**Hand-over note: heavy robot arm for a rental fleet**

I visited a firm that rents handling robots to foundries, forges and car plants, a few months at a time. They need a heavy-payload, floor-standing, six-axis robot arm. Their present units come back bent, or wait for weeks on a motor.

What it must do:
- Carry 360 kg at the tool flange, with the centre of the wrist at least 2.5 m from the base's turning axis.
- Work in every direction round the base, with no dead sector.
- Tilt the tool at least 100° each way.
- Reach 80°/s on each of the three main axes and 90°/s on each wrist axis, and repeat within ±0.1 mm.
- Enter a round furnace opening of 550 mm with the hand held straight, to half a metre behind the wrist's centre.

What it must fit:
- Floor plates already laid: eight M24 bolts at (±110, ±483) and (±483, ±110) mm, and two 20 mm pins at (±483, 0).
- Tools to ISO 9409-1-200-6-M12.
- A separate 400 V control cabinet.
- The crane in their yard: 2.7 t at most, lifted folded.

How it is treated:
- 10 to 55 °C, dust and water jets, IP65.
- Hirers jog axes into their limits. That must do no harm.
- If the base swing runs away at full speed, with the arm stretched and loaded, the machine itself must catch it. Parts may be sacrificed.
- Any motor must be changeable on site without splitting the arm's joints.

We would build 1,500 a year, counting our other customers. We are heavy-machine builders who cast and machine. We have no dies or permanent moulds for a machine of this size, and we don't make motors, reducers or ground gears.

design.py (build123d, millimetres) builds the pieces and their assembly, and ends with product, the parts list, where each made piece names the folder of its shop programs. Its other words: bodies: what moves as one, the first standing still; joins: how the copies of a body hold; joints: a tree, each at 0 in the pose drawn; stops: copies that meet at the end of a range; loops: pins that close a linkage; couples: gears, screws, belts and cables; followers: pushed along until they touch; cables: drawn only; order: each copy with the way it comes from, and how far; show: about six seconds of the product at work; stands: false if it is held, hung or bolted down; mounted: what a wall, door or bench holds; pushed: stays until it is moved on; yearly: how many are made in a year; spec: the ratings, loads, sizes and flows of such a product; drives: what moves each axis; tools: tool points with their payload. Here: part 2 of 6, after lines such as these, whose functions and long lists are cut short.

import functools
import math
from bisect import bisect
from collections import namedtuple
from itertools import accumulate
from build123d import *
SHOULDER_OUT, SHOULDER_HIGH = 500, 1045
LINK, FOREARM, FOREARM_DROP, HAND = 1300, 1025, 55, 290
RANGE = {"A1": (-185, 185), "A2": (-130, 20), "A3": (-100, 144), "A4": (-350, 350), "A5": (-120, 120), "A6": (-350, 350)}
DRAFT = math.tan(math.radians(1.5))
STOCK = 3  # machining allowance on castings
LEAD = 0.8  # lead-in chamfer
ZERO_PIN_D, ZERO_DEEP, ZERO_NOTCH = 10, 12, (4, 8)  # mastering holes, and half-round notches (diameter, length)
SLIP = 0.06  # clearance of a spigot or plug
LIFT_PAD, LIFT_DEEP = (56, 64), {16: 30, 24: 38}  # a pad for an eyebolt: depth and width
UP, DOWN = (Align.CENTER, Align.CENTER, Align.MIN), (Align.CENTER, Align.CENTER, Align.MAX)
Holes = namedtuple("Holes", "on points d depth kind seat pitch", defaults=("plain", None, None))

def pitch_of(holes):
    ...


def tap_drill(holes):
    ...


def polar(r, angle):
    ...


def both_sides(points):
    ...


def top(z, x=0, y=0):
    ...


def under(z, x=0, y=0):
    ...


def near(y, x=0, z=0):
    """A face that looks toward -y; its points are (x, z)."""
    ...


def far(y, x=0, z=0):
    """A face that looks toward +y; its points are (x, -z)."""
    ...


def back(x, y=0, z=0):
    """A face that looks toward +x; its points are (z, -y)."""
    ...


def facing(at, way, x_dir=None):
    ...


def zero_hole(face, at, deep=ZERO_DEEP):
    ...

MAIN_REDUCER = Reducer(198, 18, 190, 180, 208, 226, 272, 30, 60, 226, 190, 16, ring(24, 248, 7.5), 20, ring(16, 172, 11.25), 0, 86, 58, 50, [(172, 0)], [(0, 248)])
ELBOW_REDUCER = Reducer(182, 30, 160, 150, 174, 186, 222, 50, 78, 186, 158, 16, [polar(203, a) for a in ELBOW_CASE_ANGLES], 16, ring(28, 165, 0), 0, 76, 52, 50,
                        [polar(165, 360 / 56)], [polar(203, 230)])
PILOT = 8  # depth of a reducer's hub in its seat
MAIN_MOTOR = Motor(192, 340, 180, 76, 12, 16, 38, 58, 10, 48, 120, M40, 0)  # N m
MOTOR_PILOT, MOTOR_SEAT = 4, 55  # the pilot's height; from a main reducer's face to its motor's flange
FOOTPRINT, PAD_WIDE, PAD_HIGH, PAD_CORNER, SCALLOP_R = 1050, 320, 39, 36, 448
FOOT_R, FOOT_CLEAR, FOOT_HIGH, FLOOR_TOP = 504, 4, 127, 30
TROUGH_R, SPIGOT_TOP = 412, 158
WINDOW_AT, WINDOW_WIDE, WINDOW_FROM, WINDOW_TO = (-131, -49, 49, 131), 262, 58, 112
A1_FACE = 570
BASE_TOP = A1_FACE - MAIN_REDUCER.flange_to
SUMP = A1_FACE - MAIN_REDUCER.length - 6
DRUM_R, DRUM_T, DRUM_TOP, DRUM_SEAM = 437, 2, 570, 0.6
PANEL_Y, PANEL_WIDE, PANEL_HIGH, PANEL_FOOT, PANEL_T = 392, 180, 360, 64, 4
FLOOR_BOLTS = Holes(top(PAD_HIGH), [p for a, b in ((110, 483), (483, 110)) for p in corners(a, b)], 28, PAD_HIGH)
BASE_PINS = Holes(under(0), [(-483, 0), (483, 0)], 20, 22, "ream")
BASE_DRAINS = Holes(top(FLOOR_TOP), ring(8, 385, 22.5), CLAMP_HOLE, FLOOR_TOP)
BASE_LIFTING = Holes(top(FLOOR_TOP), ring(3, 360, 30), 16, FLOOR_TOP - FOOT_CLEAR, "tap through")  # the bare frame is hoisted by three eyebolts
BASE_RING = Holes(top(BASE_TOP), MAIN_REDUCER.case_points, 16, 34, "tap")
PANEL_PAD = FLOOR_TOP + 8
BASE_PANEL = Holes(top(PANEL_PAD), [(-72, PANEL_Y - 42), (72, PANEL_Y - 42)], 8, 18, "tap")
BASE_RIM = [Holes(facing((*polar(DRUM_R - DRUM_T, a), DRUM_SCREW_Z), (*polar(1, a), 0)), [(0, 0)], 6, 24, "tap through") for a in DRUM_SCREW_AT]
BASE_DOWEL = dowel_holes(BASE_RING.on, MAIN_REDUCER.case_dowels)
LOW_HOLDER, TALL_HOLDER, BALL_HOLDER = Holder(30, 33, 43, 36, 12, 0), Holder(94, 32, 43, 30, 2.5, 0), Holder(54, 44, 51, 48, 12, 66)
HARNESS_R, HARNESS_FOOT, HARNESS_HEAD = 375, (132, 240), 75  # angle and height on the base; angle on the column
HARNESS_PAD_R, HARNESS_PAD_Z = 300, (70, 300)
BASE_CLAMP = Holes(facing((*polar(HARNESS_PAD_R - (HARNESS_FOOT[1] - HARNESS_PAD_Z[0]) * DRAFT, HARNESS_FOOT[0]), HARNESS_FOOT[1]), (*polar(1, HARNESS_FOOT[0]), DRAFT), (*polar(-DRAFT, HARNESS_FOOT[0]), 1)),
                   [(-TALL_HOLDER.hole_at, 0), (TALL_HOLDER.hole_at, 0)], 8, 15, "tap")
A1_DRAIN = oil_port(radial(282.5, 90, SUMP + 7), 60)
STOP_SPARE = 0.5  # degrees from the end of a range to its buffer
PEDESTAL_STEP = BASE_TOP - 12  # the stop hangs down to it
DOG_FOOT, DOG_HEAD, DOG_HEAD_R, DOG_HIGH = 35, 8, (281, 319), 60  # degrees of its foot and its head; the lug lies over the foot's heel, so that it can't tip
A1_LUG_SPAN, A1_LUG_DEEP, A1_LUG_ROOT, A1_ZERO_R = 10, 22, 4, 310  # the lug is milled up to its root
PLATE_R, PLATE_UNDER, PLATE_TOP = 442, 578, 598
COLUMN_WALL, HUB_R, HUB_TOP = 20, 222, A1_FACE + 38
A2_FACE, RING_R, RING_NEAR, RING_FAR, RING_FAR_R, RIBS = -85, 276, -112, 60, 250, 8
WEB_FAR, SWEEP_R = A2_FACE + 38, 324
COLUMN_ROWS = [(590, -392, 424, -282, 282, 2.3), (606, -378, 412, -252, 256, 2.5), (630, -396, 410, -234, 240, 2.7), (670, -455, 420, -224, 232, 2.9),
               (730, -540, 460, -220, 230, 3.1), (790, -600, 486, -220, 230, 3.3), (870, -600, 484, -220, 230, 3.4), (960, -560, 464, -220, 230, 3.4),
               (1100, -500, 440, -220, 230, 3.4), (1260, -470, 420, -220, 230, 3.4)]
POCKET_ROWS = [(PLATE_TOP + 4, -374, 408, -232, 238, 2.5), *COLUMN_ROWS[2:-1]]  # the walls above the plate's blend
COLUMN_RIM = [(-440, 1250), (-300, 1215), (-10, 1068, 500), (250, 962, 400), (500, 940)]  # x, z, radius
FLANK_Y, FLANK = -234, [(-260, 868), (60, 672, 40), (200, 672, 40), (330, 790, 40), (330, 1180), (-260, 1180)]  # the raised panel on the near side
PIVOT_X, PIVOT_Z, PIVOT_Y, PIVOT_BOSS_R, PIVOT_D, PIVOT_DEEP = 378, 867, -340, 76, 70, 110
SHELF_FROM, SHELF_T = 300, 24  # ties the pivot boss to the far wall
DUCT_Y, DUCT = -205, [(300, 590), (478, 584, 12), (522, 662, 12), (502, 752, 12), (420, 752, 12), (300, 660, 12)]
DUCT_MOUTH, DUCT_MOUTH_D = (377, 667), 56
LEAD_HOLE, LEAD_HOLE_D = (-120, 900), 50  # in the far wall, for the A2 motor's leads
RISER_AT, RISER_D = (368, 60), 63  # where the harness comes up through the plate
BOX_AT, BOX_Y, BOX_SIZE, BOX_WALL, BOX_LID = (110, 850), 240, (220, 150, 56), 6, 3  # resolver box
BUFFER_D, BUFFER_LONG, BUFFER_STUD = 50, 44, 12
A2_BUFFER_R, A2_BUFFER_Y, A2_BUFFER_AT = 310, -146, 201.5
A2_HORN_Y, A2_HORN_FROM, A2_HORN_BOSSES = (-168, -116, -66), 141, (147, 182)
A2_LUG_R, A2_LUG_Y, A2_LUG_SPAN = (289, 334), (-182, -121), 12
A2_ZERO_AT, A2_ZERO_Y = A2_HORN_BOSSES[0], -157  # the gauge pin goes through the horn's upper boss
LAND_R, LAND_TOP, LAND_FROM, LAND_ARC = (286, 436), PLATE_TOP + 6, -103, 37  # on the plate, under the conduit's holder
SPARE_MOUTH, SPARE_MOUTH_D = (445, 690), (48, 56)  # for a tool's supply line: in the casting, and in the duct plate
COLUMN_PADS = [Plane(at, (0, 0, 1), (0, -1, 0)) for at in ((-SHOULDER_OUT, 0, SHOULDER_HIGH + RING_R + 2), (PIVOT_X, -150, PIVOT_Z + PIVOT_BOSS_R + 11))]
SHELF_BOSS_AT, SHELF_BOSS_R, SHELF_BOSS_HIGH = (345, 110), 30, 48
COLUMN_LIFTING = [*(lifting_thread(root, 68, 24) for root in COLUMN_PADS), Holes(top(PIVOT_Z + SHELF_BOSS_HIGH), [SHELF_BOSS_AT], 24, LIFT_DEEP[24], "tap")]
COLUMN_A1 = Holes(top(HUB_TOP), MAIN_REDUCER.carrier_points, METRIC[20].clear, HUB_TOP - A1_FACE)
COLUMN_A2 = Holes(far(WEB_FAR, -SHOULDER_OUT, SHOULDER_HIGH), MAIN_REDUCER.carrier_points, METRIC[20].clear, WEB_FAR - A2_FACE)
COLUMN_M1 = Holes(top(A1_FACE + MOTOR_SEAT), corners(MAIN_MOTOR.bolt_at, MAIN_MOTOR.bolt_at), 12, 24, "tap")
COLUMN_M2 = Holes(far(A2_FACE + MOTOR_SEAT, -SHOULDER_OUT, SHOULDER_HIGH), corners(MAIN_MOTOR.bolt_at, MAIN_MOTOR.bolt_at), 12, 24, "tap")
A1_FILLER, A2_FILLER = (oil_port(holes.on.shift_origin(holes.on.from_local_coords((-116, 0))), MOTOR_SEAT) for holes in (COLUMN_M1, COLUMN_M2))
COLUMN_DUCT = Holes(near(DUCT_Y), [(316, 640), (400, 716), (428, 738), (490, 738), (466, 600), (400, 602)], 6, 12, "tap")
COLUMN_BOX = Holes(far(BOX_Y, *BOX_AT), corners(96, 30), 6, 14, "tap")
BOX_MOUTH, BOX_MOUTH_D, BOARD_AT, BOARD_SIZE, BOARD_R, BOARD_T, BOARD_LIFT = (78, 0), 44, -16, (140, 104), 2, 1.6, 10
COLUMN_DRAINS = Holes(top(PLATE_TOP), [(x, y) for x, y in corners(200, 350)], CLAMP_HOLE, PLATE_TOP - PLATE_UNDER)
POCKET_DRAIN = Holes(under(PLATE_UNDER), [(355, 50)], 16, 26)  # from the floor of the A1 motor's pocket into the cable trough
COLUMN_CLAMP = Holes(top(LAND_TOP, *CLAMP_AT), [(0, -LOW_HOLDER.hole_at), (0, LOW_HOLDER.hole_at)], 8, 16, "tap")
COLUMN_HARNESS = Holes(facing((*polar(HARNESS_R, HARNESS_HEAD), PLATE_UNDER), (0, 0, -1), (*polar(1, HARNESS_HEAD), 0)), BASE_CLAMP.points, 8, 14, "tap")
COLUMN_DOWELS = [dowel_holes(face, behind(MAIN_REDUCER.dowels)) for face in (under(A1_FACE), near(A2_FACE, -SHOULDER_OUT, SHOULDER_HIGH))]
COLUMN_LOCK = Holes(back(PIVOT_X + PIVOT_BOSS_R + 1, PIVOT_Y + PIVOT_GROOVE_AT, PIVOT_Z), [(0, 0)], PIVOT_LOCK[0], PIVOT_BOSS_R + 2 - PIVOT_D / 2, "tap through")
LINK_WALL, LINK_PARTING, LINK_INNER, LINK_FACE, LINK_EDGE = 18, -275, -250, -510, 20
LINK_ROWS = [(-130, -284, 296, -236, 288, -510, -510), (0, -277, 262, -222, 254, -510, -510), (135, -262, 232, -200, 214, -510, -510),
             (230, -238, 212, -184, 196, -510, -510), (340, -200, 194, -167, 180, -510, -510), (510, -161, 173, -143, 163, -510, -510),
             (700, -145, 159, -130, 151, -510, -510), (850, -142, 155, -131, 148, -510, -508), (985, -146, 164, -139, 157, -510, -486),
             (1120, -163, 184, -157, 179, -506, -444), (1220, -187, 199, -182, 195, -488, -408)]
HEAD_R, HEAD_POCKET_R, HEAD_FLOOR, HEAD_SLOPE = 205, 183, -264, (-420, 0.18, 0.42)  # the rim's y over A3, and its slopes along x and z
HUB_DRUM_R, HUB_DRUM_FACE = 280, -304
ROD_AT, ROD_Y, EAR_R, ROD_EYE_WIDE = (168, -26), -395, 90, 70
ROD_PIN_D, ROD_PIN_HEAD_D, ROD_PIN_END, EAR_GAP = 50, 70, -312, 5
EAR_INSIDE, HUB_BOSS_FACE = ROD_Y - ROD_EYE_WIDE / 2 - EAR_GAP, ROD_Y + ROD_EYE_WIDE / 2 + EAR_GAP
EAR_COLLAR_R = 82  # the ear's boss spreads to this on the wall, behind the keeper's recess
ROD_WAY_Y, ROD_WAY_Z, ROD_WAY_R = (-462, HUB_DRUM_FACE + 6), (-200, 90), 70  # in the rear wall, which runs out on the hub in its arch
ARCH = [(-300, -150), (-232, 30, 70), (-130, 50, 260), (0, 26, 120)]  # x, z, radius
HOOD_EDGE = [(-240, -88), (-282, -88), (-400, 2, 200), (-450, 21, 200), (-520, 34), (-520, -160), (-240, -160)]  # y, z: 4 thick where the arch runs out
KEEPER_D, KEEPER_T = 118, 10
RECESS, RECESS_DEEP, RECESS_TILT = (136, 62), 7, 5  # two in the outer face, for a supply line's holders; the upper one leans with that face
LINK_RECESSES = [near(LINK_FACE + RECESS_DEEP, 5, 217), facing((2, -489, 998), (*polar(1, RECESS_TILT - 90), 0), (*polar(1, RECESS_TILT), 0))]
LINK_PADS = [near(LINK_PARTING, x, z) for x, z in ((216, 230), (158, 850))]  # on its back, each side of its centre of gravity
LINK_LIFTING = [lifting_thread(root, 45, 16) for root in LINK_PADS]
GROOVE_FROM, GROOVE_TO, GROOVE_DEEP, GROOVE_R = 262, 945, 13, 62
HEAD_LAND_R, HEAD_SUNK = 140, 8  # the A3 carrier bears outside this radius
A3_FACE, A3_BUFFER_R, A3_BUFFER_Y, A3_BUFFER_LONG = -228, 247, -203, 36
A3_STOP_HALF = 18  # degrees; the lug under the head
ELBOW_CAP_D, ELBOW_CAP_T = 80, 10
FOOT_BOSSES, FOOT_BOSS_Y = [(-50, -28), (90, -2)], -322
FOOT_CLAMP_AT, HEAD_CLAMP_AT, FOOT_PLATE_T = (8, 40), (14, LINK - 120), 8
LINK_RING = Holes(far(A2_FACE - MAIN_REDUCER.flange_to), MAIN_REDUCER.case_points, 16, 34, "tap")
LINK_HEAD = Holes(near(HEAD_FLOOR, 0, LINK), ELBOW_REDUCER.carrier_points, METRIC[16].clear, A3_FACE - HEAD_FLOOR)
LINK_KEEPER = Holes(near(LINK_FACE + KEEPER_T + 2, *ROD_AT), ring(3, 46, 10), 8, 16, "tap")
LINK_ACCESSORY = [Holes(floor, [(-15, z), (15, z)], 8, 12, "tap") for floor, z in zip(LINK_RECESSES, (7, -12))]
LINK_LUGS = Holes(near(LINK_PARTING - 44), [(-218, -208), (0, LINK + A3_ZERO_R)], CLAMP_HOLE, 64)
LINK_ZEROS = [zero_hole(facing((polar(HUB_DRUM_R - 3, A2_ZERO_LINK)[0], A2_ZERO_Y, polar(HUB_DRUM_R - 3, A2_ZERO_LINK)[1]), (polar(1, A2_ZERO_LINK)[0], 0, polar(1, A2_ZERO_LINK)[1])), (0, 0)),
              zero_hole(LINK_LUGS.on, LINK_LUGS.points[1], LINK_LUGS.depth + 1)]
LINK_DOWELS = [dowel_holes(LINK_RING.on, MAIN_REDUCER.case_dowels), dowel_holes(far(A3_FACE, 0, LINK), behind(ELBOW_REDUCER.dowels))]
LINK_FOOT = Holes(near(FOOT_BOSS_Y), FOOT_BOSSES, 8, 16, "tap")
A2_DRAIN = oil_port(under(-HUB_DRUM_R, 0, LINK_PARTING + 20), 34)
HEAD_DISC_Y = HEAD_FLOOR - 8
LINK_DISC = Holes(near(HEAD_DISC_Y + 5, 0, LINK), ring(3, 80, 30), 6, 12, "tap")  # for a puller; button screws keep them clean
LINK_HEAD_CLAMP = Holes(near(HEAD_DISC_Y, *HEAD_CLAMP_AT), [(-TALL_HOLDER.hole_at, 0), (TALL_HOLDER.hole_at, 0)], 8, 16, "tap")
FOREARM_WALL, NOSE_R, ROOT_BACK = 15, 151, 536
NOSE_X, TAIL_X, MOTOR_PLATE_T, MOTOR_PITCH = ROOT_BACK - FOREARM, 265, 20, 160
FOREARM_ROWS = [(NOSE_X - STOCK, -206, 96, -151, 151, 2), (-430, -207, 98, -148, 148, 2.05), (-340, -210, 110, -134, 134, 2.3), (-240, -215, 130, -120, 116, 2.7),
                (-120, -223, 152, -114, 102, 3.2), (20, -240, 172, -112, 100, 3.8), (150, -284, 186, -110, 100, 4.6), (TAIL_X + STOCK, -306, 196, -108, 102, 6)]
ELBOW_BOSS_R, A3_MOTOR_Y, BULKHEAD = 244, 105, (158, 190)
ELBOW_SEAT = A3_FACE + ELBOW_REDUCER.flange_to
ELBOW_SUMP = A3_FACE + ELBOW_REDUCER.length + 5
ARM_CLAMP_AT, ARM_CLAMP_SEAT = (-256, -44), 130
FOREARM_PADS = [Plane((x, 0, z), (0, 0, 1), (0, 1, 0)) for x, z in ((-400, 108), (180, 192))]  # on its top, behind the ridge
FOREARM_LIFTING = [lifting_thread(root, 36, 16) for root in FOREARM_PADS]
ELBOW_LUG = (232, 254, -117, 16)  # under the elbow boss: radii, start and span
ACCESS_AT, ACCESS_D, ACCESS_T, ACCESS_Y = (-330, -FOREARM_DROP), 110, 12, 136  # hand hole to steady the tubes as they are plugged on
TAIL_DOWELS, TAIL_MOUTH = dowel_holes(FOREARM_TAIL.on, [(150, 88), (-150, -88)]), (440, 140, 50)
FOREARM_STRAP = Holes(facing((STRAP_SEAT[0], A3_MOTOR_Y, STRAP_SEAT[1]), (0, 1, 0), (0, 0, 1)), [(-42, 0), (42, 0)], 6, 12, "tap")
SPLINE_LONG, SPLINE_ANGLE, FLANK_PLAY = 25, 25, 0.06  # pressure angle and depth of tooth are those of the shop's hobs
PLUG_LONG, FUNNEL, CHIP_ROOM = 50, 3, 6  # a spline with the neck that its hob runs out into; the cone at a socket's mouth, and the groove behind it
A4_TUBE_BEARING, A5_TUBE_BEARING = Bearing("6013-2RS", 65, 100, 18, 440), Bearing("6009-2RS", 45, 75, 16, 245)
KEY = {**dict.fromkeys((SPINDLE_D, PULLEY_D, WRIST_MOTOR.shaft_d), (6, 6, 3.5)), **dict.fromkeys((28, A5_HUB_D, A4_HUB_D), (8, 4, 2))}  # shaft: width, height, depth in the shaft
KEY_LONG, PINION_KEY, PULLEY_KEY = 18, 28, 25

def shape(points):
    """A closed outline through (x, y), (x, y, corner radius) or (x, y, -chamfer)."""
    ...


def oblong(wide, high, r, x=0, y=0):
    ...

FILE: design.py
def arc_strip(inner, outer, half):
    """Part of a ring, so many degrees each way from +x."""
    with BuildSketch() as sketch:
        with BuildLine():
            ThreePointArc(*(polar(outer, a) for a in (-half, 0, half)))
            ThreePointArc(*(polar(inner, a) for a in (-half, 0, half)))
            for a in (-half, half):
                Line(polar(inner, a), polar(outer, a))
        make_face()
    return sketch.sketch


def slot_along_x(start, end, wide, y=0):
    """Its round ends are centred at start and end."""
    with BuildSketch() as sketch:
        with Locations(((start + end) / 2, y)):
            SlotCenterToCenter(abs(end - start), wide)
    return sketch.sketch


def paddle(cheek, inset=0):
    """A wrist cheek's outline: round about A5, with a blunt tail."""
    r, small = cheek.r - inset, cheek.end_r - inset
    reach = math.hypot(cheek.end_x, cheek.end_z)
    touch = math.degrees(math.atan2(cheek.end_z, cheek.end_x) + math.acos((r - small) / reach))
    tail = lambda angle: Vector(cheek.end_x, cheek.end_z) + Vector(polar(small, angle))
    with BuildSketch() as sketch:
        with BuildLine():
            ThreePointArc(polar(r, touch), (-r, 0), polar(r, -touch))
            Line(polar(r, touch), tail(touch))
            ThreePointArc(tail(touch), tail(touch / 2), tail(0))
            Line(tail(0), (tail(0).X, -tail(0).Y))
            ThreePointArc(*((tail(a).X, -tail(a).Y) for a in (0, touch / 2, touch)))
            Line((tail(touch).X, -tail(touch).Y), polar(r, -touch))
        make_face()
    return sketch.sketch


def degrees_of(arc, r):
    return math.degrees(arc / r)


def lay(sketch, on):
    return sketch.moved(on.location)


def spin(profile, on=Plane.XY, mode=Mode.ADD, start=0, arc=360):
    """Revolves a profile of (radius, height) about a face's normal."""
    across = on.x_dir.rotate(Axis((0, 0, 0), on.z_dir), start)
    revolve(lay(shape(profile), Plane(on.origin, across, across.cross(on.z_dir))), Axis(on.origin, on.z_dir), arc, mode=mode)


def prism(sketch, on, high, mode=Mode.ADD):
    extrude(lay(sketch, on), high, on.z_dir, mode=mode)


def tapered(outline, on, high, mode=Mode.ADD):
    """A drafted boss or pocket; outline(inset) gives its sketch."""
    loft([lay(outline(0), on), lay(outline(abs(high) * DRAFT), on.offset(high))], ruled=True, mode=mode)


def boss(on, r, high, points=((0, 0),), mode=Mode.ADD):
    with Locations(on), Locations(*points):
        Cone(r + high * DRAFT, r, high, align=UP, mode=mode)


def lifting_pad(root, *heights):
    deep, wide = LIFT_PAD
    for high in heights:
        tapered(lambda inset: oblong(deep - 2 * inset, wide - 2 * inset, 6, -deep / 2), root, high)


def lifting_bosses(sets):
    """Takes from a casting's room what stays round its lifting threads."""
    for holes in sets:
        boss(holes.on.reverse(), holes.d + 2, holes.depth + 12, mode=Mode.SUBTRACT)


def rod(on, d, long, points=((0, 0),), mode=Mode.ADD):
    with Locations(on), Locations(*points):
        Cylinder(d / 2, long, align=UP, mode=mode)


def bore(on, d, deep, points=((0, 0),)):
    with Locations(on), Locations(*points):
        Cylinder(d / 2, deep, align=DOWN, mode=Mode.SUBTRACT)


def seat(on, d, deep, lead=LEAD):
    """A bore with a lead-in."""
    spin([(0, 0), (d / 2 + lead, 0), (d / 2, -lead), (d / 2, -deep), (0, -deep)], on, Mode.SUBTRACT)


def skim(on, d, points=((0, 0),), high=STOCK + 1):
    """Takes the machining allowance off a face."""
    rod(on, d, high, points, Mode.SUBTRACT)


def hole(holes):
    """One hole of a set, below z = 0."""
    r, end = holes.d / 2, holes.depth + (holes.kind in ("plain", "tap through"))
    mouth = [(holes.seat[0] / 2, 1), (holes.seat[0] / 2, -holes.seat[1]), (r, -holes.seat[1])] if holes.seat else [(r, 1)]
    under_tap = holes.depth + 2.5 * pitch_of(holes) if holes.kind == "tap" else 0
    floor = [(tap_drill(holes) / 2, -end), (tap_drill(holes) / 2, -under_tap), (0, -under_tap)] if under_tap else [(0, -end)]
    with BuildPart() as part:
        spin([(0, 1), *mouth, (r, -end), *floor])
    return part.part


def spots(on, points, lift=0):
    return [on.location * Pos(x, y, lift) for x, y in points]


def drill(*sets):
    add([at * cutter for holes, cutter in zip(sets, map(hole, sets)) for at in spots(holes.on, holes.points)], mode=Mode.SUBTRACT)


def hexagon(on, across, high, mode=Mode.ADD):
    with BuildSketch(on) as sketch:
        RegularPolygon(across / 2, 6, major_radius=False)
    extrude(sketch.sketch, high, mode=mode)


def stepped(steps, start=0.0, lead=LEAD):
    """The outside of a shaft as (radius, z): steps are (diameter, up to z), with a lead-in wherever the diameter changes."""
    points, z = [], start
    for k, (d, to) in enumerate(steps):
        r, before, after = d / 2, steps[k - 1][0] if k else 0, steps[k + 1][0] if k + 1 < len(steps) else 0
        cut = lambda other: (d - other) / 2 if d - other < 2 * lead else min(lead, round((d - other) / 5, 1))
        points += [(r - cut(before), z), (r, z + cut(before))] if before < d else [(r, z)]
        points += [(r, to - cut(after)), (r - cut(after), to)] if after < d else [(r, to)]
        z = to
    return [p for k, p in enumerate(points) if not k or math.dist(p, points[k - 1]) > 1e-6]


def hollowed(steps, start=0.0, lead=LEAD):
    """The bore of a sleeve as (radius, z), from its far end back, with a lead-in at each mouth."""
    points, z = [], start
    for d, to in steps:
        points += [(d / 2, z), (d / 2, to)]
        z = to
    (r0, z0), (r1, z1) = points[0], points[-1]
    return [(r0 + lead, z0), (r0, z0 + lead), *points[1:-1], (r1, z1 - lead), (r1 + lead, z1)][::-1]


def shaft(steps, start=0.0, bores=None):
    spin([*stepped(steps, start), *(hollowed(bores, start, LEAD / 2) if bores else [(0, steps[-1][1]), (0, start)])])


def ring_groove(d, z, wide):
    """Round a shaft, down to diameter d."""
    spin([(d / 2, z), (d, z), (d, z + wide), (d / 2, z + wide)], mode=Mode.SUBTRACT)


def key_seat(d, z, long=KEY_LONG):
    """A closed seat for a DIN 6885 key, on the +x side of a shaft."""
    wide, high, deep = KEY[d]
    with BuildSketch(Plane((d / 2 - deep, 0, z), (0, 0, 1), (1, 0, 0))) as sketch:
        SlotOverall(long, wide)
    extrude(sketch.sketch, high + 2, mode=Mode.SUBTRACT)


def open_key_seat(d, start, long):
    """A seat that runs out at the shaft's end."""
    key_seat(d, start + long, 2 * long)


def zero_notch(face, r):
    """For the mastering blade, on the +x side of a rim."""
    bore(face, *ZERO_NOTCH, [(r, 0)])


def keyway_top(d):
    wide, high, deep = KEY[d]
    return d / 2 + high - deep + 0.3


def keyway(d, start, long):
    """A hub's keyway on the +x side of its bore."""
    with Locations((0, 0, start)):
        Box(keyway_top(d), KEY[d][0], long, align=(Align.MIN, Align.CENTER, Align.MIN), mode=Mode.SUBTRACT)


def circlip_groove(clip, z):
    ring_groove(clip.groove_d, z, clip.groove_wide)


def spline_shift(spline):
    return (spline.size - spline.module * (spline.teeth + 2)) / (2 * spline.module)


def spline_d(spline):
    """The diameters of the neck behind it, of the shaft's roots, of the socket's bore, of the shaft's tips and of the socket's roots."""
    return [spline.size + share * spline.module for share in (-5, -4.5, -3, 0, 0.4)]


def spline_teeth(spline, play=0):
    """The involute teeth of a shaft, drawn out to the socket's roots, with a gap on +x."""
    neck, root, inside, tip, outside = spline_d(spline)
    pitch_r, angle = spline.module * spline.teeth / 2, math.radians(SPLINE_ANGLE)
    involute = lambda r: math.tan(a := math.acos(min(pitch_r * math.cos(angle) / r, 1))) - a
    thick = spline.module * (math.pi / 2 + 2 * spline_shift(spline) * math.tan(angle)) - play
    flank = lambda k, side: [polar(r, 360 * (k + 0.5) / spline.teeth + side * math.degrees(thick / (2 * pitch_r) + involute(pitch_r) - involute(r))) for r in (root / 2, (root + outside) / 4, outside / 2)]
    with BuildSketch() as sketch:
        with BuildLine():
            for k in range(spline.teeth):
                ThreePointArc(*flank(k, -1))
                Line(flank(k, -1)[2], flank(k, 1)[2])
                ThreePointArc(*flank(k, 1)[::-1])
                Line(flank(k, 1)[0], flank(k + 1, -1)[0])
        make_face()
    return sketch.sketch


def spline_gaps(spline):
    with BuildSketch() as sketch:
        Circle(spline.size)
        add(spline_teeth(spline, FLANK_PLAY), mode=Mode.SUBTRACT)
    return sketch.sketch


def plug_steps(spline, end):
    """The last two steps of a shaft: its neck, and the blank of its spline."""
    neck, root, inside, tip, outside = spline_d(spline)
    return [(neck, end - SPLINE_LONG), (tip, end)]


def socket_bores(spline):
    return [(spline_d(spline)[2], spline.end), (spline.size + 1, spline.end + CHIP_ROOM), (spline_d(spline)[2], spline.end + CHIP_ROOM + 1)]


def splined_socket(spline):
    start = spline.end - SPLINE_LONG - FUNNEL
    spin([(0, start), (spline.size / 2 + 1, start), (spline_d(spline)[2] / 2, start + FUNNEL), (0, start + FUNNEL)], mode=Mode.SUBTRACT)
    prism(spline_teeth(spline), top(start), spline.end - start, Mode.SUBTRACT)


# ================================================================ Lofted bodies

def eased(rows, count):
    """Rows at even steps, on curves that pass through the given ones and never overshoot them."""
    steps = [math.hypot(b[0] - a[0], max(abs(v - u) for u, v in zip(a[1:5], b[1:5]))) for a, b in zip(rows, rows[1:])]
    rates = [[(v - u) / h for u, v in zip(a, b)] for a, b, h in zip(rows, rows[1:], steps)]
    slopes = [rates[0], *([2 * p * q / (p + q) if p * q > 0 else 0 for p, q in zip(a, b)] for a, b in zip(rates, rates[1:])), rates[-1]]
    out = []
    for i in range(count):
        s, k = i * sum(steps) / (count - 1), 0
        while k < len(steps) - 1 and s > steps[k]:
            s, k = s - steps[k], k + 1
        t, h = s / steps[k], steps[k]
        out.append([(1 + 2 * t) * (1 - t) ** 2 * a + t * (1 - t) ** 2 * h * p + t * t * (3 - 2 * t) * b + t * t * (t - 1) * h * q
                    for a, b, p, q in zip(rows[k], rows[k + 1], slopes[k], slopes[k + 1])])
    return out


def thinned(rows, wall):
    """The rows of the room inside a wall: columns 1 to 4 are low, high, low, high."""
    def slope(k, i):
        a, b = rows[max(k - 1, 0)], rows[min(k + 1, len(rows) - 1)]
        return (b[i] - a[i]) / (b[0] - a[0])
    return [(r[0], *(r[i] + wall * math.hypot(1, slope(k, i)) * (1 if i % 2 else -1) for i in range(1, 5)), *r[5:]) for k, r in enumerate(rows)]


def oval(place, u0, u1, y0, y1, full):
    """A rounded section, u0 to u1 wide at the parting y = 0; full: 2 an ellipse, 6 nearly square. place(u, y) puts it in space."""
    middle, half, edges = (u0 + u1) / 2, (u1 - u0) / 2, []
    for high in (y0, y1):
        lean = DRAFT * abs(high) * min(1, 2 * (full - 2))
        turns = [k * math.pi / 400 for k in range(401)]
        rise = [math.sin(t) ** (2 / full) if 0 < k < 400 else 0 for k, t in enumerate(turns)]
        fine = [place(middle + (half - lean * r) * math.copysign(abs(math.cos(t)) ** (2 / full), math.cos(t)), high * r) for t, r in zip(turns, rise)]
        run = [0, *accumulate((b - a).length for a, b in zip(fine, fine[1:]))]
        spots = [(bisect(run, s := run[-1] * k / 14) - 1, s) for k in range(1, 14)]
        points = [fine[0], *(fine[i] + (fine[i + 1] - fine[i]) * ((s - run[i]) / (run[i + 1] - run[i])) for i, s in spots), fine[-1]]
        ways = [(place(-lean, way * high) - place(0, 0)).normalized() * (run[-1] / 14) for way in (1, -1)]
        edges.append(Edge.make_spline(points, ways, parameters=list(range(15)), scale=False))
    return Wire(edges)


def along_x(rows, count=14):
    return Solid.make_loft([oval(lambda u, y: Vector(x, y, u), *rest) for x, *rest in eased(rows, count)])


def along_z(rows, count=None):
    """Smooth through so many sections, or ruled from row to row."""
    return Solid.make_loft([oval(lambda u, y: Vector(u, y, z), *rest) for z, *rest in (eased(rows, count) if count else rows)], ruled=not count)


def head_rows():
    """The link arm's rows round its head."""
    rim = lambda x, z: min(HEAD_SLOPE[0] + HEAD_SLOPE[1] * x + HEAD_SLOPE[2] * (z - LINK), LINK_PARTING - 36)
    rows = []
    for angle in (0, 15, 30, 45, 58, 70, 79):
        half, z = polar(HEAD_R, angle)
        lean = lambda x: (LINK_PARTING - rim(x, LINK + z)) * DRAFT * HEAD_R / half
        rows.append((LINK + z, -half, half, lean(-half) - half, half - lean(half), rim(-half, LINK + z), rim(half, LINK + z)))
    return rows


def link_body(rows, wall=0, count=40):
    sections = []
    for z, fore, aft, face_fore, face_aft, y_fore, y_aft in eased(thinned(rows, wall), count):
        inner, lean = LINK_INNER - wall, (LINK_INNER - LINK_PARTING) * 0.1
        edge, heel = (-8, -5) if wall else (min(LINK_EDGE, 0.3 * (LINK_PARTING - y_aft)), 14)
        waist = LINK_PARTING - wall
        sections.append(lay(shape([(fore, waist), (face_fore, y_fore + wall, edge), (face_aft, y_aft + wall, edge), (aft, waist),
                                   (aft - lean, inner, heel), (fore + lean, inner, heel)]), top(z)).wire())
    return Solid.make_loft(sections)


# ================================================================ Base

def foot_window(grow=0, drop=0):
    return oblong(WINDOW_WIDE + 2 * grow, WINDOW_TO - WINDOW_FROM + 2 * grow + drop, 16 + grow, 0, (WINDOW_FROM + WINDOW_TO - drop) / 2)


def window_face(angle, r):
    return facing((*polar(r, angle), 0), (*polar(1, angle), 0), (*polar(1, angle + 90), 0))


def scallop(inset):
    with BuildSketch() as sketch:
        with Locations((0, -FOOTPRINT / 2 + 20)):
            Rectangle(PAD_WIDE - 14 - 2 * inset, 240)
        Circle(SCALLOP_R + inset, mode=Mode.SUBTRACT)
        fillet(sketch.vertices().group_by(Axis.Y)[-1], 30)
    return sketch.sketch


@functools.cache
def base_casting():
    bore_r, spigot = MAIN_REDUCER.body_r, DRUM_R - DRUM_T - 0.5
    with BuildPart() as part:
        spin([(FOOT_R, FOOT_CLEAR), (FOOT_R - 1, 24, 8), (SCALLOP_R - 1, FOOT_HIGH, 8), (spigot + 0.4, FOOT_HIGH), (spigot - 0.4, SPIGOT_TOP),
              (TROUGH_R + 1, SPIGOT_TOP), (TROUGH_R - 3, FLOOR_TOP, 4), (312, FLOOR_TOP, 30), (290, 150, 300), (278, BASE_TOP + STOCK),
              (bore_r - STOCK, BASE_TOP + STOCK), (bore_r - STOCK, BASE_TOP - 34), (bore_r + 6, BASE_TOP - 48), (bore_r + 6, SUMP, 10), (0, SUMP),
              (0, SUMP - 22), (258, SUMP - 22, 14), (267, 146, 300), (290, FOOT_CLEAR, 10),
              (424, FOOT_CLEAR, 4), (430, 22, 6), (466, 22, 6), (474, FOOT_CLEAR, 4)])
        for turn in range(0, 360, 90):
            level = lambda z: Plane((0, 0, z), (*polar(1, turn), 0), (0, 0, 1))
            pad = lambda inset: oblong(PAD_WIDE - 2 * inset, 108 - 2 * inset, PAD_CORNER, 0, 54 - FOOTPRINT / 2)
            tapered(pad, level(FOOT_CLEAR), PAD_HIGH + STOCK - FOOT_CLEAR)
            tapered(pad, level(FOOT_CLEAR), -FOOT_CLEAR - STOCK)
            loft([lay(scallop(0), level(PAD_HIGH + STOCK)), lay(scallop(-2.5), level(FOOT_HIGH + 4))], ruled=True, mode=Mode.SUBTRACT)
        for angle in WINDOW_AT:
            loft([lay(foot_window(grow, drop), window_face(angle, r)) for r, grow, drop in ((370, -6, 28), (416, -4, 26), (458, -1, 0), (520, 6, 0))], ruled=True, mode=Mode.SUBTRACT)
        foot, head = (Plane((0, 0, z), (*polar(1, HARNESS_FOOT[0]), 0), (0, 0, 1)) for z in HARNESS_PAD_Z)
        lean = (HARNESS_PAD_Z[1] - HARNESS_PAD_Z[0]) * DRAFT
        loft([lay(oblong(16, 42 + 2 * lean, 4, HARNESS_PAD_R - 8), foot), lay(oblong(16, 42, 4, HARNESS_PAD_R - 8 - lean), head)], ruled=True)
        tapered(lambda inset: oblong(PANEL_WIDE + 10 - 2 * inset, 60 - 2 * inset, 10, 0, PANEL_Y - 34), top(FLOOR_TOP - 4), PANEL_PAD + STOCK - FLOOR_TOP + 4)
    return part.part


def make_base_frame():
    with BuildPart() as part:
        add(base_casting())
        with Locations(under(0)):
            Box(FOOTPRINT + 10, FOOTPRINT + 10, STOCK + 1, align=UP, mode=Mode.SUBTRACT)
        skim(top(BASE_TOP), 2 * MAIN_REDUCER.flange_r + 40)
        seat(top(BASE_TOP), 2 * MAIN_REDUCER.body_r + SLIP, 50)
        spin([(MAIN_REDUCER.flange_r, PEDESTAL_STEP), (300, PEDESTAL_STEP), (300, BASE_TOP), (MAIN_REDUCER.flange_r, BASE_TOP)], mode=Mode.SUBTRACT)
        skim(FLOOR_BOLTS.on, 58, FLOOR_BOLTS.points)
        prism(oblong(PANEL_WIDE + 12, 62, 10, 0, PANEL_Y - 34), top(PANEL_PAD), STOCK + 1, Mode.SUBTRACT)
        drill(FLOOR_BOLTS, BASE_PINS, BASE_DRAINS, BASE_LIFTING, BASE_RING, BASE_DOWEL, BASE_PANEL, BASE_CLAMP, *A1_DRAIN, *BASE_RIM)
    return part.part


# ================================================================ Rotating column

def shoulder(y):
    return far(y, -SHOULDER_OUT, SHOULDER_HIGH)


def on_shoulder(r, angle, y):
    return polar(r, angle)[0] - SHOULDER_OUT, y, polar(r, angle)[1] + SHOULDER_HIGH


def tangent(at, angle, way):
    """A face at a place on a circle about y, looking along the circle: way 1 from +x toward +z."""
    return facing(at, (way * polar(1, angle + 90)[0], 0, way * polar(1, angle + 90)[1]), (0, 1, 0))


A2_LUG_FROM = A2_BUFFER_AT + STOP_SPARE - RANGE["A2"][0] - 90  # on the link arm
A2_REAR_AT = A2_LUG_FROM + A2_LUG_SPAN + RANGE["A2"][1] + 90 + STOP_SPARE - 360
A2_FRONT_STOP = tangent(on_shoulder(A2_BUFFER_R, A2_BUFFER_AT, A2_BUFFER_Y), A2_BUFFER_AT, 1).offset(-BUFFER_LONG)
A2_REAR_STOP = tangent(on_shoulder(A2_BUFFER_R, A2_REAR_AT, A2_BUFFER_Y - 10), A2_REAR_AT, -1).offset(-BUFFER_LONG)
COLUMN_STOPS = [Holes(A2_FRONT_STOP, [(0, 0)], BUFFER_STUD, 22, "tap"), Holes(A2_REAR_STOP, [(0, 0)], BUFFER_STUD, 44, "tap through")]
COLUMN_ZEROS = [zero_hole(top(PLATE_TOP), (0, A1_ZERO_R), PLATE_TOP - PLATE_UNDER),
                zero_hole(facing(on_shoulder(RING_R + 46, A2_ZERO_AT, A2_ZERO_Y), (polar(1, A2_ZERO_AT)[0], 0, polar(1, A2_ZERO_AT)[1])), (0, 0), 40)]


def duct(inset):
    with BuildSketch() as sketch:
        add(shape([p[:2] for p in DUCT]))
        offset(amount=-inset - 1, kind=Kind.INTERSECTION)
        fillet(sketch.vertices(), 12)
    return sketch.sketch


def flank(inset):
    with BuildSketch() as sketch:
        add(shape(FLANK))
        offset(amount=-3 * inset - 1, kind=Kind.INTERSECTION)
    return sketch.sketch


def sweep_room(grow):
    """The hollow that the link arm's hub turns in, and the one round the A2 motor; grown by a wall, their back."""
    spin([(0, -330), (SWEEP_R + 28 + grow, -330), (SWEEP_R + 18 + grow, RING_NEAR + 2 + grow, -grow or 16), (0, RING_NEAR + 2 + grow)], shoulder(0), Mode.SUBTRACT)
    spin([(0, RING_FAR - 14 - grow), (RING_R - 2 + grow, RING_FAR - 14 - grow, -grow or 12), (RING_R + 36 + grow, 330), (0, 330)], shoulder(0), Mode.SUBTRACT)

def a1_lug(grow=0):
    """It drags the A1 stop's dog."""
    with BuildSketch() as sketch:
        add(shape(both_sides([polar(r, 180 - A1_LUG_SPAN / 2) for r in DOG_HEAD_R])))
        if grow:
            offset(amount=grow, kind=Kind.INTERSECTION)
    return sketch.sketch


def shoulder_rib():
    with BuildPart() as part:
        for z, start, end, half in ((WEB_FAR - 10, 126, RING_FAR_R - 6, 11), (RING_FAR - 18, RING_FAR_R - 44, RING_FAR_R - 10, 7.5)):
            with BuildSketch(top(z)):
                Polygon((start, -half), (end, -half), (end, half), (start, half), align=None)
        loft(ruled=True)
    return part.part


@functools.cache
def column_pocket():
    """The room round the A1 motor and in the cable duct."""
    with BuildPart() as part:
        add(along_z(thinned([*POCKET_ROWS, (1270, *COLUMN_ROWS[-1][1:])], COLUMN_WALL)))
        prism(duct(24), near(-DUCT_Y - 22), -2 * DUCT_Y - 44)
        sweep_room(COLUMN_WALL)
        with Locations((SHELF_FROM, 0, PIVOT_Z)):
            Box(300, 600, SHELF_T, align=(Align.MIN, Align.CENTER, Align.CENTER), mode=Mode.SUBTRACT)
        rod(shoulder(-150), 2 * RING_R - 10, 300, mode=Mode.SUBTRACT)
    return part.part


@functools.cache
def column_casting():
    with BuildPart() as part:
        add(along_z(COLUMN_ROWS, 22))
        tapered(duct, near(0), -DUCT_Y)
        tapered(duct, near(0), DUCT_Y)
        tapered(flank, near(-150), -FLANK_Y - 150)
        sweep_room(0)
        add(column_pocket(), mode=Mode.SUBTRACT)
        prism(shape([*COLUMN_RIM, (500, 1400), (-700, 1400), (-700, 1250)]), near(300), 600, Mode.SUBTRACT)
        # plate, with the hub that sits on the A1 reducer
        spin([(82, A1_FACE - STOCK), (MAIN_REDUCER.hub_r - STOCK, A1_FACE - STOCK), (MAIN_REDUCER.hub_r - STOCK, A1_FACE - PILOT - STOCK), (HUB_R, A1_FACE - PILOT - STOCK),
              (HUB_R + 6, PLATE_UNDER), (PLATE_R, PLATE_UNDER, -2), (PLATE_R, PLATE_TOP, 9), (200, PLATE_TOP), (194, HUB_TOP + STOCK), (140, HUB_TOP + STOCK, -4),
              (136, A1_FACE + MOTOR_SEAT + STOCK), (82, A1_FACE + MOTOR_SEAT + STOCK)])
        bore(top(A1_FACE + 100), 164, 120)
        prism(a1_lug(STOCK), under(PLATE_UNDER), A1_LUG_DEEP + STOCK)
        spin([(LAND_R[0] - 12, PLATE_TOP - 10), (LAND_R[1], PLATE_TOP - 10), (LAND_R[1], LAND_TOP, 3), (LAND_R[0], LAND_TOP, 6)], start=LAND_FROM, arc=LAND_ARC)
        prism(duct(0), near(DUCT_Y), 40, Mode.SUBTRACT)
        # shoulder ring, web and ribs
        rod(shoulder(-150), 2 * RING_FAR_R - 16, 300, mode=Mode.SUBTRACT)
        spin([(82, A2_FACE - STOCK), (MAIN_REDUCER.hub_r - STOCK - 0.3, A2_FACE - STOCK), (MAIN_REDUCER.hub_r - STOCK, A2_FACE - PILOT - STOCK), (259, A2_FACE - PILOT - STOCK), (260, RING_NEAR - STOCK),
              (RING_R - 3, RING_NEAR - STOCK), (RING_R, 0), (RING_FAR_R, RING_FAR, 8), (RING_FAR_R - 18, RING_FAR, -4), (RING_FAR_R - 22, WEB_FAR - 6, -10), (200, WEB_FAR - 6), (194, WEB_FAR + STOCK), (140, WEB_FAR + STOCK, -4),
              (136, A2_FACE + MOTOR_SEAT + STOCK), (82, A2_FACE + MOTOR_SEAT + STOCK)], shoulder(0))
        with Locations(shoulder(0)), PolarLocations(0, RIBS):
            add(shoulder_rib())
        boss(near(-110, PIVOT_X, PIVOT_Z), PIVOT_BOSS_R, -PIVOT_Y - 110 + STOCK)
        for root, high in zip(COLUMN_PADS, (PILOT + STOCK - A2_FACE, 104)):
            lifting_pad(root, high)
        boss(top(PIVOT_Z), SHELF_BOSS_R, SHELF_BOSS_HIGH, [SHELF_BOSS_AT])
        bore(near(PIVOT_Y - STOCK, PIVOT_X, PIVOT_Z), PIVOT_D - 2 * STOCK, -PIVOT_Y - 100)
        tapered(lambda inset: oblong(BOX_SIZE[0] + 10 - 2 * inset, BOX_SIZE[1] + 10 - 2 * inset, 16), far(BOX_Y - 34, *BOX_AT), 34 + STOCK)
        # horn that carries the A2 buffer
        root = (A2_FRONT_STOP.origin - shoulder(A2_BUFFER_Y).origin)
        heel = lambda out: (root.X + polar(out, A2_BUFFER_AT)[0], root.Z + polar(out, A2_BUFFER_AT)[1])
        spin([(RING_R - 8, -A2_HORN_Y[2]), (RING_R + 22, -A2_HORN_Y[2] + 4, 8), (RING_R + 28, -A2_HORN_Y[0] - 2, 8), (RING_R + 9, -A2_HORN_Y[0] - 2), (RING_R + 9, -RING_NEAR - 2), (RING_R - 8, -RING_NEAR - 2)],
             near(0, -SHOULDER_OUT, SHOULDER_HIGH), start=A2_HORN_FROM, arc=A2_BUFFER_AT - 10 - A2_HORN_FROM)
        prism(shape([polar(RING_R + 14, 164), (*polar(RING_R + 30, 168), 60), (*polar(RING_R + 52, 182), 150), (*heel(40), 4), heel(-24), polar(RING_R + 14, 180)]),
              near(A2_HORN_Y[1], -SHOULDER_OUT, SHOULDER_HIGH), A2_HORN_Y[1] - A2_HORN_Y[0])
        boss(near(A2_HORN_Y[1] - 6, -SHOULDER_OUT, SHOULDER_HIGH), 17, A2_HORN_Y[1] - A2_HORN_Y[0] - 2, [polar(RING_R + 28, a) for a in A2_HORN_BOSSES])
        with Locations(A2_REAR_STOP):
            Box(100, 64, 40, align=DOWN)
        for points, d, on, deep in (([DUCT_MOUTH], DUCT_MOUTH_D, near(DUCT_Y - 5), 150), ([SPARE_MOUTH], SPARE_MOUTH_D[0], near(DUCT_Y - 5), 40), ([RISER_AT], RISER_D, top(PLATE_TOP + 20), 60),
                                    ([BOX_MOUTH], BOX_MOUTH_D + 4, far(BOX_Y + 5, *BOX_AT), 60), ([(0, 0)], LEAD_HOLE_D, far(250, *LEAD_HOLE), 80)):
            bore(on, d, deep, points)
    return part.part


def make_rotating_column():
    with BuildPart() as part:
        add(column_casting())
        for face, motor_face in ((under(A1_FACE), COLUMN_M1.on), (near(A2_FACE, -SHOULDER_OUT, SHOULDER_HIGH), COLUMN_M2.on)):
            seat(face.offset(PILOT), 2 * MAIN_REDUCER.hub_r + SLIP, PILOT)
            skim(motor_face, 280)
            seat(motor_face, MAIN_MOTOR.pilot_d + SLIP, MOTOR_PILOT + 2)
        skim(under(A1_FACE - PILOT), 2 * HUB_R + 6)
        prism(a1_lug(2 * STOCK), under(PLATE_UNDER - A1_LUG_ROOT), A1_LUG_DEEP, Mode.SUBTRACT)
        prism(a1_lug(), under(PLATE_UNDER), A1_LUG_DEEP)
        skim(near(A2_FACE - PILOT, -SHOULDER_OUT, SHOULDER_HIGH), 2 * 263, high=30)
        skim(near(RING_NEAR, -SHOULDER_OUT, SHOULDER_HIGH), 2 * RING_R + 6)
        for holes in (COLUMN_A1, COLUMN_A2):
            skim(holes.on, 34, holes.points)
        skim(near(PIVOT_Y, PIVOT_X, PIVOT_Z), 2 * PIVOT_BOSS_R + 10)
        seat(near(PIVOT_Y, PIVOT_X, PIVOT_Z), PIVOT_D, PIVOT_DEEP + 2)
        prism(oblong(BOX_SIZE[0] + 14, BOX_SIZE[1] + 14, 16), COLUMN_BOX.on, STOCK + 1, Mode.SUBTRACT)
        drill(COLUMN_A1, COLUMN_A2, COLUMN_M1, COLUMN_M2, COLUMN_DUCT, COLUMN_BOX, COLUMN_CLAMP, COLUMN_DRAINS, POCKET_DRAIN, *COLUMN_STOPS, *A1_FILLER, *A2_FILLER,
              COLUMN_HARNESS, COLUMN_LOCK, *COLUMN_DOWELS, *COLUMN_ZEROS, *COLUMN_LIFTING)
    return part.part


# ================================================================ Link arm

def elbow(y):
    return near(y, 0, LINK)


def arch():
    """What is open under the link arm's hood, round to the ear that holds the counterbalance."""
    ear = lambda angle: Vector(ROD_AT) + Vector(polar(EAR_R, angle))
    with BuildSketch() as sketch:
        add(shape([*ARCH, tuple(ear(215))[:2], ROD_AT, tuple(ear(0))[:2], (ear(0).X, 60), (340, 60), (340, -200), (-300, -200)]))
        with Locations(ROD_AT):
            Circle(EAR_R, mode=Mode.SUBTRACT)
    return sketch.sketch


def sector(r0, r1, start, span, inset=0):
    lean = math.degrees(inset / r0)
    return shape([polar(r0 + inset, start + lean), (*polar(r1 - inset, start + lean), 5), (*polar(r1 - inset, start + span - lean), 5), polar(r0 + inset, start + span - lean)])


def flute(grow=0):
    """The groove along the outer face; grown by a wall, its back."""
    axis_y, shallow = LINK_FACE - GROOVE_R + GROOVE_DEEP, GROOVE_R - GROOVE_DEEP + grow
    with BuildSketch(Plane((0, axis_y, 0), (0, 1, 0), (1, 0, 0))) as section:
        with BuildLine():
            ends = [(shallow - 1, GROOVE_FROM), (shallow - 7, GROOVE_TO + 30)]
            ThreePointArc(ends[0], (GROOVE_R + grow, (GROOVE_FROM + GROOVE_TO) / 2), ends[1])
            Polyline(ends[1], (0, ends[1][1]), (0, GROOVE_FROM), ends[0])
        make_face()
    return section.sketch, Axis((0, axis_y, 0), (0, 0, 1))


def rod_way():
    (y0, y1), (z0, z1) = ROD_WAY_Y, ROD_WAY_Z
    return oblong(y1 - y0, z1 - z0, ROD_WAY_R, (y0 + y1) / 2, (z0 + z1) / 2)


def link_room(wall):
    return link_body([(LINK_ROWS[0][0] - 10, *LINK_ROWS[0][1:]), *LINK_ROWS[1:]], wall, 18)


@functools.cache
def link_casting():
    hub_back, chamber = A2_FACE - MAIN_REDUCER.flange_to, A2_FACE - MAIN_REDUCER.length - 5
    with BuildPart() as room:
        add(link_room(LINK_WALL))
        rod(elbow(-200), 2 * HEAD_POCKET_R + 2 * LINK_WALL, 400, mode=Mode.SUBTRACT)
        lifting_bosses(LINK_LIFTING)
        for floor in LINK_RECESSES:
            prism(oblong(RECESS[0] + 24, RECESS[1] + 24, 18), floor, -LINK_WALL - 2, Mode.SUBTRACT)
        revolve(*flute(LINK_WALL), mode=Mode.SUBTRACT)
    with BuildPart() as part:
        add(link_body([*LINK_ROWS, *head_rows()]))
        for root in LINK_PADS:
            lifting_pad(root, 75, -20)
        add(room.part, mode=Mode.SUBTRACT)
        prism(rod_way(), Plane.YZ.offset(ROD_AT[0]), 200, Mode.SUBTRACT)
        prism(arch(), near(-200), 340, Mode.SUBTRACT)
        prism(shape(HOOD_EDGE), Plane.YZ.offset(ARCH[0][0]), 88, Mode.SUBTRACT)
        boss(near(LINK_FACE + 8, *ROD_AT).reverse(), 58, EAR_INSIDE - LINK_FACE - 8)
        spin([(0, -2), (EAR_COLLAR_R, -2), (EAR_COLLAR_R, 2), (54, 30), (0, 30)], far(LINK_FACE + LINK_WALL, *ROD_AT))
        # hub drum on the A2 reducer
        rod(near(-200), 2 * HUB_DRUM_R - 40, -chamber - 190, mode=Mode.SUBTRACT)
        spin([(0, HUB_DRUM_FACE), (HUB_DRUM_R - 1, HUB_DRUM_FACE, 8), (HUB_DRUM_R, LINK_PARTING), (HUB_DRUM_R - 3.5, hub_back + STOCK), (MAIN_REDUCER.body_r - STOCK, hub_back + STOCK),
              (MAIN_REDUCER.body_r - STOCK, hub_back - 46), (HUB_DRUM_R - 32, hub_back - 76), (HUB_DRUM_R - 32, chamber, -10), (0, chamber)], far(0))
        spin([(0, 4), (86, 4), (84, -13, 5), (56, -15, 5), (50, HUB_BOSS_FACE - HUB_DRUM_FACE, -2), (0, HUB_BOSS_FACE - HUB_DRUM_FACE)], far(HUB_DRUM_FACE, *ROD_AT))
        bore(near(LINK_FACE - 1, *ROD_AT), ROD_PIN_HEAD_D - 2 * STOCK, EAR_INSIDE - LINK_FACE + 2)
        bore(near(HUB_BOSS_FACE, *ROD_AT), ROD_PIN_D - 2 * STOCK, ROD_PIN_END - HUB_BOSS_FACE + 3)
        boss(near(HUB_DRUM_FACE + 4), 20, HUB_DRUM_FACE + 4 - FOOT_BOSS_Y, FOOT_BOSSES)
        gauge_lug = lambda inset: shape([(-190 + inset, -150), (-240 + inset, -221 + inset, 6), (-160, -221 + inset)])
        tapered(gauge_lug, near(LINK_PARTING), 27)
        tapered(gauge_lug, near(LINK_PARTING), -20)
        tapered(lambda inset: sector(*A2_LUG_R, A2_LUG_FROM, A2_LUG_SPAN, inset), near(A2_LUG_Y[0]), A2_LUG_Y[0] - A2_LUG_Y[1])
        tapered(lambda inset: sector(HUB_DRUM_R - 20, A2_LUG_R[0] + 14, A2_LUG_FROM, A2_LUG_SPAN, inset + 0.5), near(A2_LUG_Y[0]), A2_LUG_Y[0] - hub_back + 1)
        # head on the A3 reducer
        spin([(0, HEAD_FLOOR - 4), (HEAD_R - 8, HEAD_FLOOR - 4), (HEAD_R - 9.5, A3_FACE + PILOT / 2 + STOCK), (ELBOW_REDUCER.hub_r - STOCK, A3_FACE + PILOT / 2 + STOCK),
              (ELBOW_REDUCER.hub_r - STOCK - 0.2, A3_FACE + STOCK), (HEAD_LAND_R, A3_FACE + STOCK), (HEAD_LAND_R - 6, A3_FACE - HEAD_SUNK), (0, A3_FACE - HEAD_SUNK)], far(0, 0, LINK))
        spin([(0, -HEAD_DISC_Y + STOCK), (141, -HEAD_DISC_Y + STOCK), (147, -HEAD_FLOOR + STOCK), (HEAD_POCKET_R, -HEAD_FLOOR + STOCK, -2), (HEAD_POCKET_R + 6, 540), (0, 540)], elbow(0), Mode.SUBTRACT)
        prism(oblong(140, 136, 24, HEAD_CLAMP_AT[0] - 20, HEAD_DISC_Y - TALL_HOLDER.high - 6), top(LINK - 230), 90, Mode.SUBTRACT)
        top_lug = lambda inset: shape([(-36 + inset, HEAD_R - 14), (0, HEAD_R + 52 - 2 * inset, 20), (36 - inset, HEAD_R - 14)])
        tapered(top_lug, elbow(LINK_PARTING), 44)
        tapered(top_lug, elbow(LINK_PARTING), -20)
        tapered(lambda inset: sector(A3_BUFFER_R - 14, A3_BUFFER_R + 34, 270 - A3_STOP_HALF, 2 * A3_STOP_HALF, inset), elbow(LINK_INNER - 6), LINK_INNER - 6 - A3_BUFFER_Y - 20)
        # outer face
        for floor in LINK_RECESSES:
            loft([lay(oblong(RECESS[0] + grow, RECESS[1] + grow, 6 + grow / 2), floor.offset(up)) for up, grow in ((0, 0), (3 * RECESS_DEEP, 3 * RECESS_DEEP))], ruled=True, mode=Mode.SUBTRACT)
        revolve(*flute(), mode=Mode.SUBTRACT)
    return part.part


def make_link_arm():
    with BuildPart() as part:
        add(link_casting())
        skim(LINK_RING.on, 2 * HUB_DRUM_R + 10)
        seat(LINK_RING.on, 2 * MAIN_REDUCER.body_r + SLIP, 52)
        head_back = far(A3_FACE + PILOT / 2, 0, LINK)
        skim(head_back, 2 * HEAD_R)
        seat(head_back, 2 * ELBOW_REDUCER.hub_r + SLIP, PILOT / 2)
        skim(LINK_HEAD.on, 27, LINK_HEAD.points)
        skim(elbow(HEAD_DISC_Y), 2 * 146)
        seat(elbow(HEAD_DISC_Y), 196, 5, 2)
        seat(elbow(HEAD_DISC_Y + 5), ELBOW_CAP_D, ELBOW_CAP_T)
        bore(elbow(HEAD_DISC_Y), ELBOW_CAP_D - 10, 50)
        bore(near(LINK_FACE - 1, *ROD_AT), KEEPER_D + 6, KEEPER_T + 3)
        seat(LINK_KEEPER.on, ROD_PIN_HEAD_D, EAR_INSIDE - LINK_KEEPER.on.origin.Y)
        bore(near(HUB_BOSS_FACE, *ROD_AT), ROD_PIN_D + SLIP, ROD_PIN_END + 2 - HUB_BOSS_FACE)
        drill(LINK_RING, LINK_HEAD, LINK_KEEPER, LINK_FOOT, LINK_HEAD_CLAMP, LINK_LUGS, LINK_DISC, *LINK_ACCESSORY, *A2_DRAIN, *LINK_DOWELS)
        drill(*LINK_ZEROS, *LINK_LIFTING)
    return part.part


# ================================================================ Forearm

def on_wrist_axis(x):
    return back(x, 0, -FOREARM_DROP)


@functools.cache
def forearm_room():
    with BuildPart() as part:
        add(along_x(thinned([(NOSE_X + 44, *FOREARM_ROWS[1][1:]), *FOREARM_ROWS[2:-1], (TAIL_X - 36, -299, 193, -108, 102, 5.5)], FOREARM_WALL)))
        spin([(0, BULKHEAD[0]), (68, BULKHEAD[0]), (84, BULKHEAD[1] - FOREARM_WALL), (320, BULKHEAD[1] - FOREARM_WALL), (320, BULKHEAD[1] + STOCK), (0, BULKHEAD[1] + STOCK)], on_wrist_axis(0), Mode.SUBTRACT)
        spin([(0, -170), (ELBOW_BOSS_R - 12, -170), (ELBOW_BOSS_R - 16, ELBOW_SEAT + 48, -6), (ELBOW_REDUCER.body_r + 20, ELBOW_SEAT + 52), (ELBOW_REDUCER.body_r + 18, ELBOW_SUMP + 14, -9), (0, ELBOW_SUMP + 14)], far(0), Mode.SUBTRACT)
        spin([(100, ELBOW_SUMP + 14), (ELBOW_BOSS_R - 28, ELBOW_SUMP + 14, 8), (ELBOW_BOSS_R - 42, -FOREARM_WALL, 8), (100, -FOREARM_WALL)], far(0), start=-138, arc=90)
        boss(near(A3_MOTOR_Y), 126, 40, mode=Mode.SUBTRACT)
        boss(near(ACCESS_Y + 10, *ACCESS_AT), ACCESS_D / 2 + 16, 44, mode=Mode.SUBTRACT)
        lifting_bosses(FOREARM_LIFTING)
        spin([(0, NOSE_X - 20), (104, NOSE_X - 20), (104, NOSE_X + 30), (126, NOSE_X + 56), (0, NOSE_X + 56)], on_wrist_axis(0))
        prism(oblong(*TAIL_MOUTH), on_wrist_axis(TAIL_X - 50), 70)
        rod(on_wrist_axis(BULKHEAD[0] - 10), A4_TUBE_BEARING.outside - 10, 60)
        rod(far(40), MAIN_MOTOR.pilot_d - 16, 90)
        rod(far(60, *ACCESS_AT), ACCESS_D - 2 * STOCK, 100)
    return part.part


@functools.cache
def forearm_casting():
    with BuildPart() as part:
        add(along_x(FOREARM_ROWS))
        spin([(0, 0), (ELBOW_BOSS_R - 30, 0), (ELBOW_BOSS_R, -70, 60), (ELBOW_BOSS_R - 3, ELBOW_SEAT + 8, 5), (ELBOW_REDUCER.flange_r + 3, ELBOW_SEAT + 6), (ELBOW_REDUCER.flange_r + 2, ELBOW_SEAT - STOCK), (0, ELBOW_SEAT - STOCK)], far(0))
        tapered(lambda inset: oblong(212 - 2 * inset, 212 - 2 * inset, 24), far(40), A3_MOTOR_Y - 40 + STOCK)
        boss(far(90, *ACCESS_AT), ACCESS_D / 2 + 14, ACCESS_Y - 90 + STOCK)
        tapered(lambda inset: oblong(112 - 2 * inset, 32 - 2 * inset, 10), FOREARM_STRAP.on.offset(-50), 50 + STOCK)
        tapered(lambda inset: oblong(126 - 2 * inset, 56 - 2 * inset, 8, ARM_CLAMP_AT[0], ARM_CLAMP_SEAT + STOCK - 27), near(0), 72)
        tapered(lambda inset: sector(*ELBOW_LUG, inset), near(-80), 42)
        for root in FOREARM_PADS:
            lifting_pad(root, 64)
        add(forearm_room(), mode=Mode.SUBTRACT)
        spin([(0, ELBOW_SEAT - 10), (ELBOW_REDUCER.body_r - STOCK, ELBOW_SEAT - 10), (ELBOW_REDUCER.body_r - STOCK, ELBOW_SEAT + 20), (ELBOW_REDUCER.body_r + 4, ELBOW_SEAT + 34),
              (ELBOW_REDUCER.body_r + 4, ELBOW_SUMP, -3), (33, ELBOW_SUMP), (33, ELBOW_SUMP + 20), (0, ELBOW_SUMP + 20)], far(0), Mode.SUBTRACT)
    return part.part
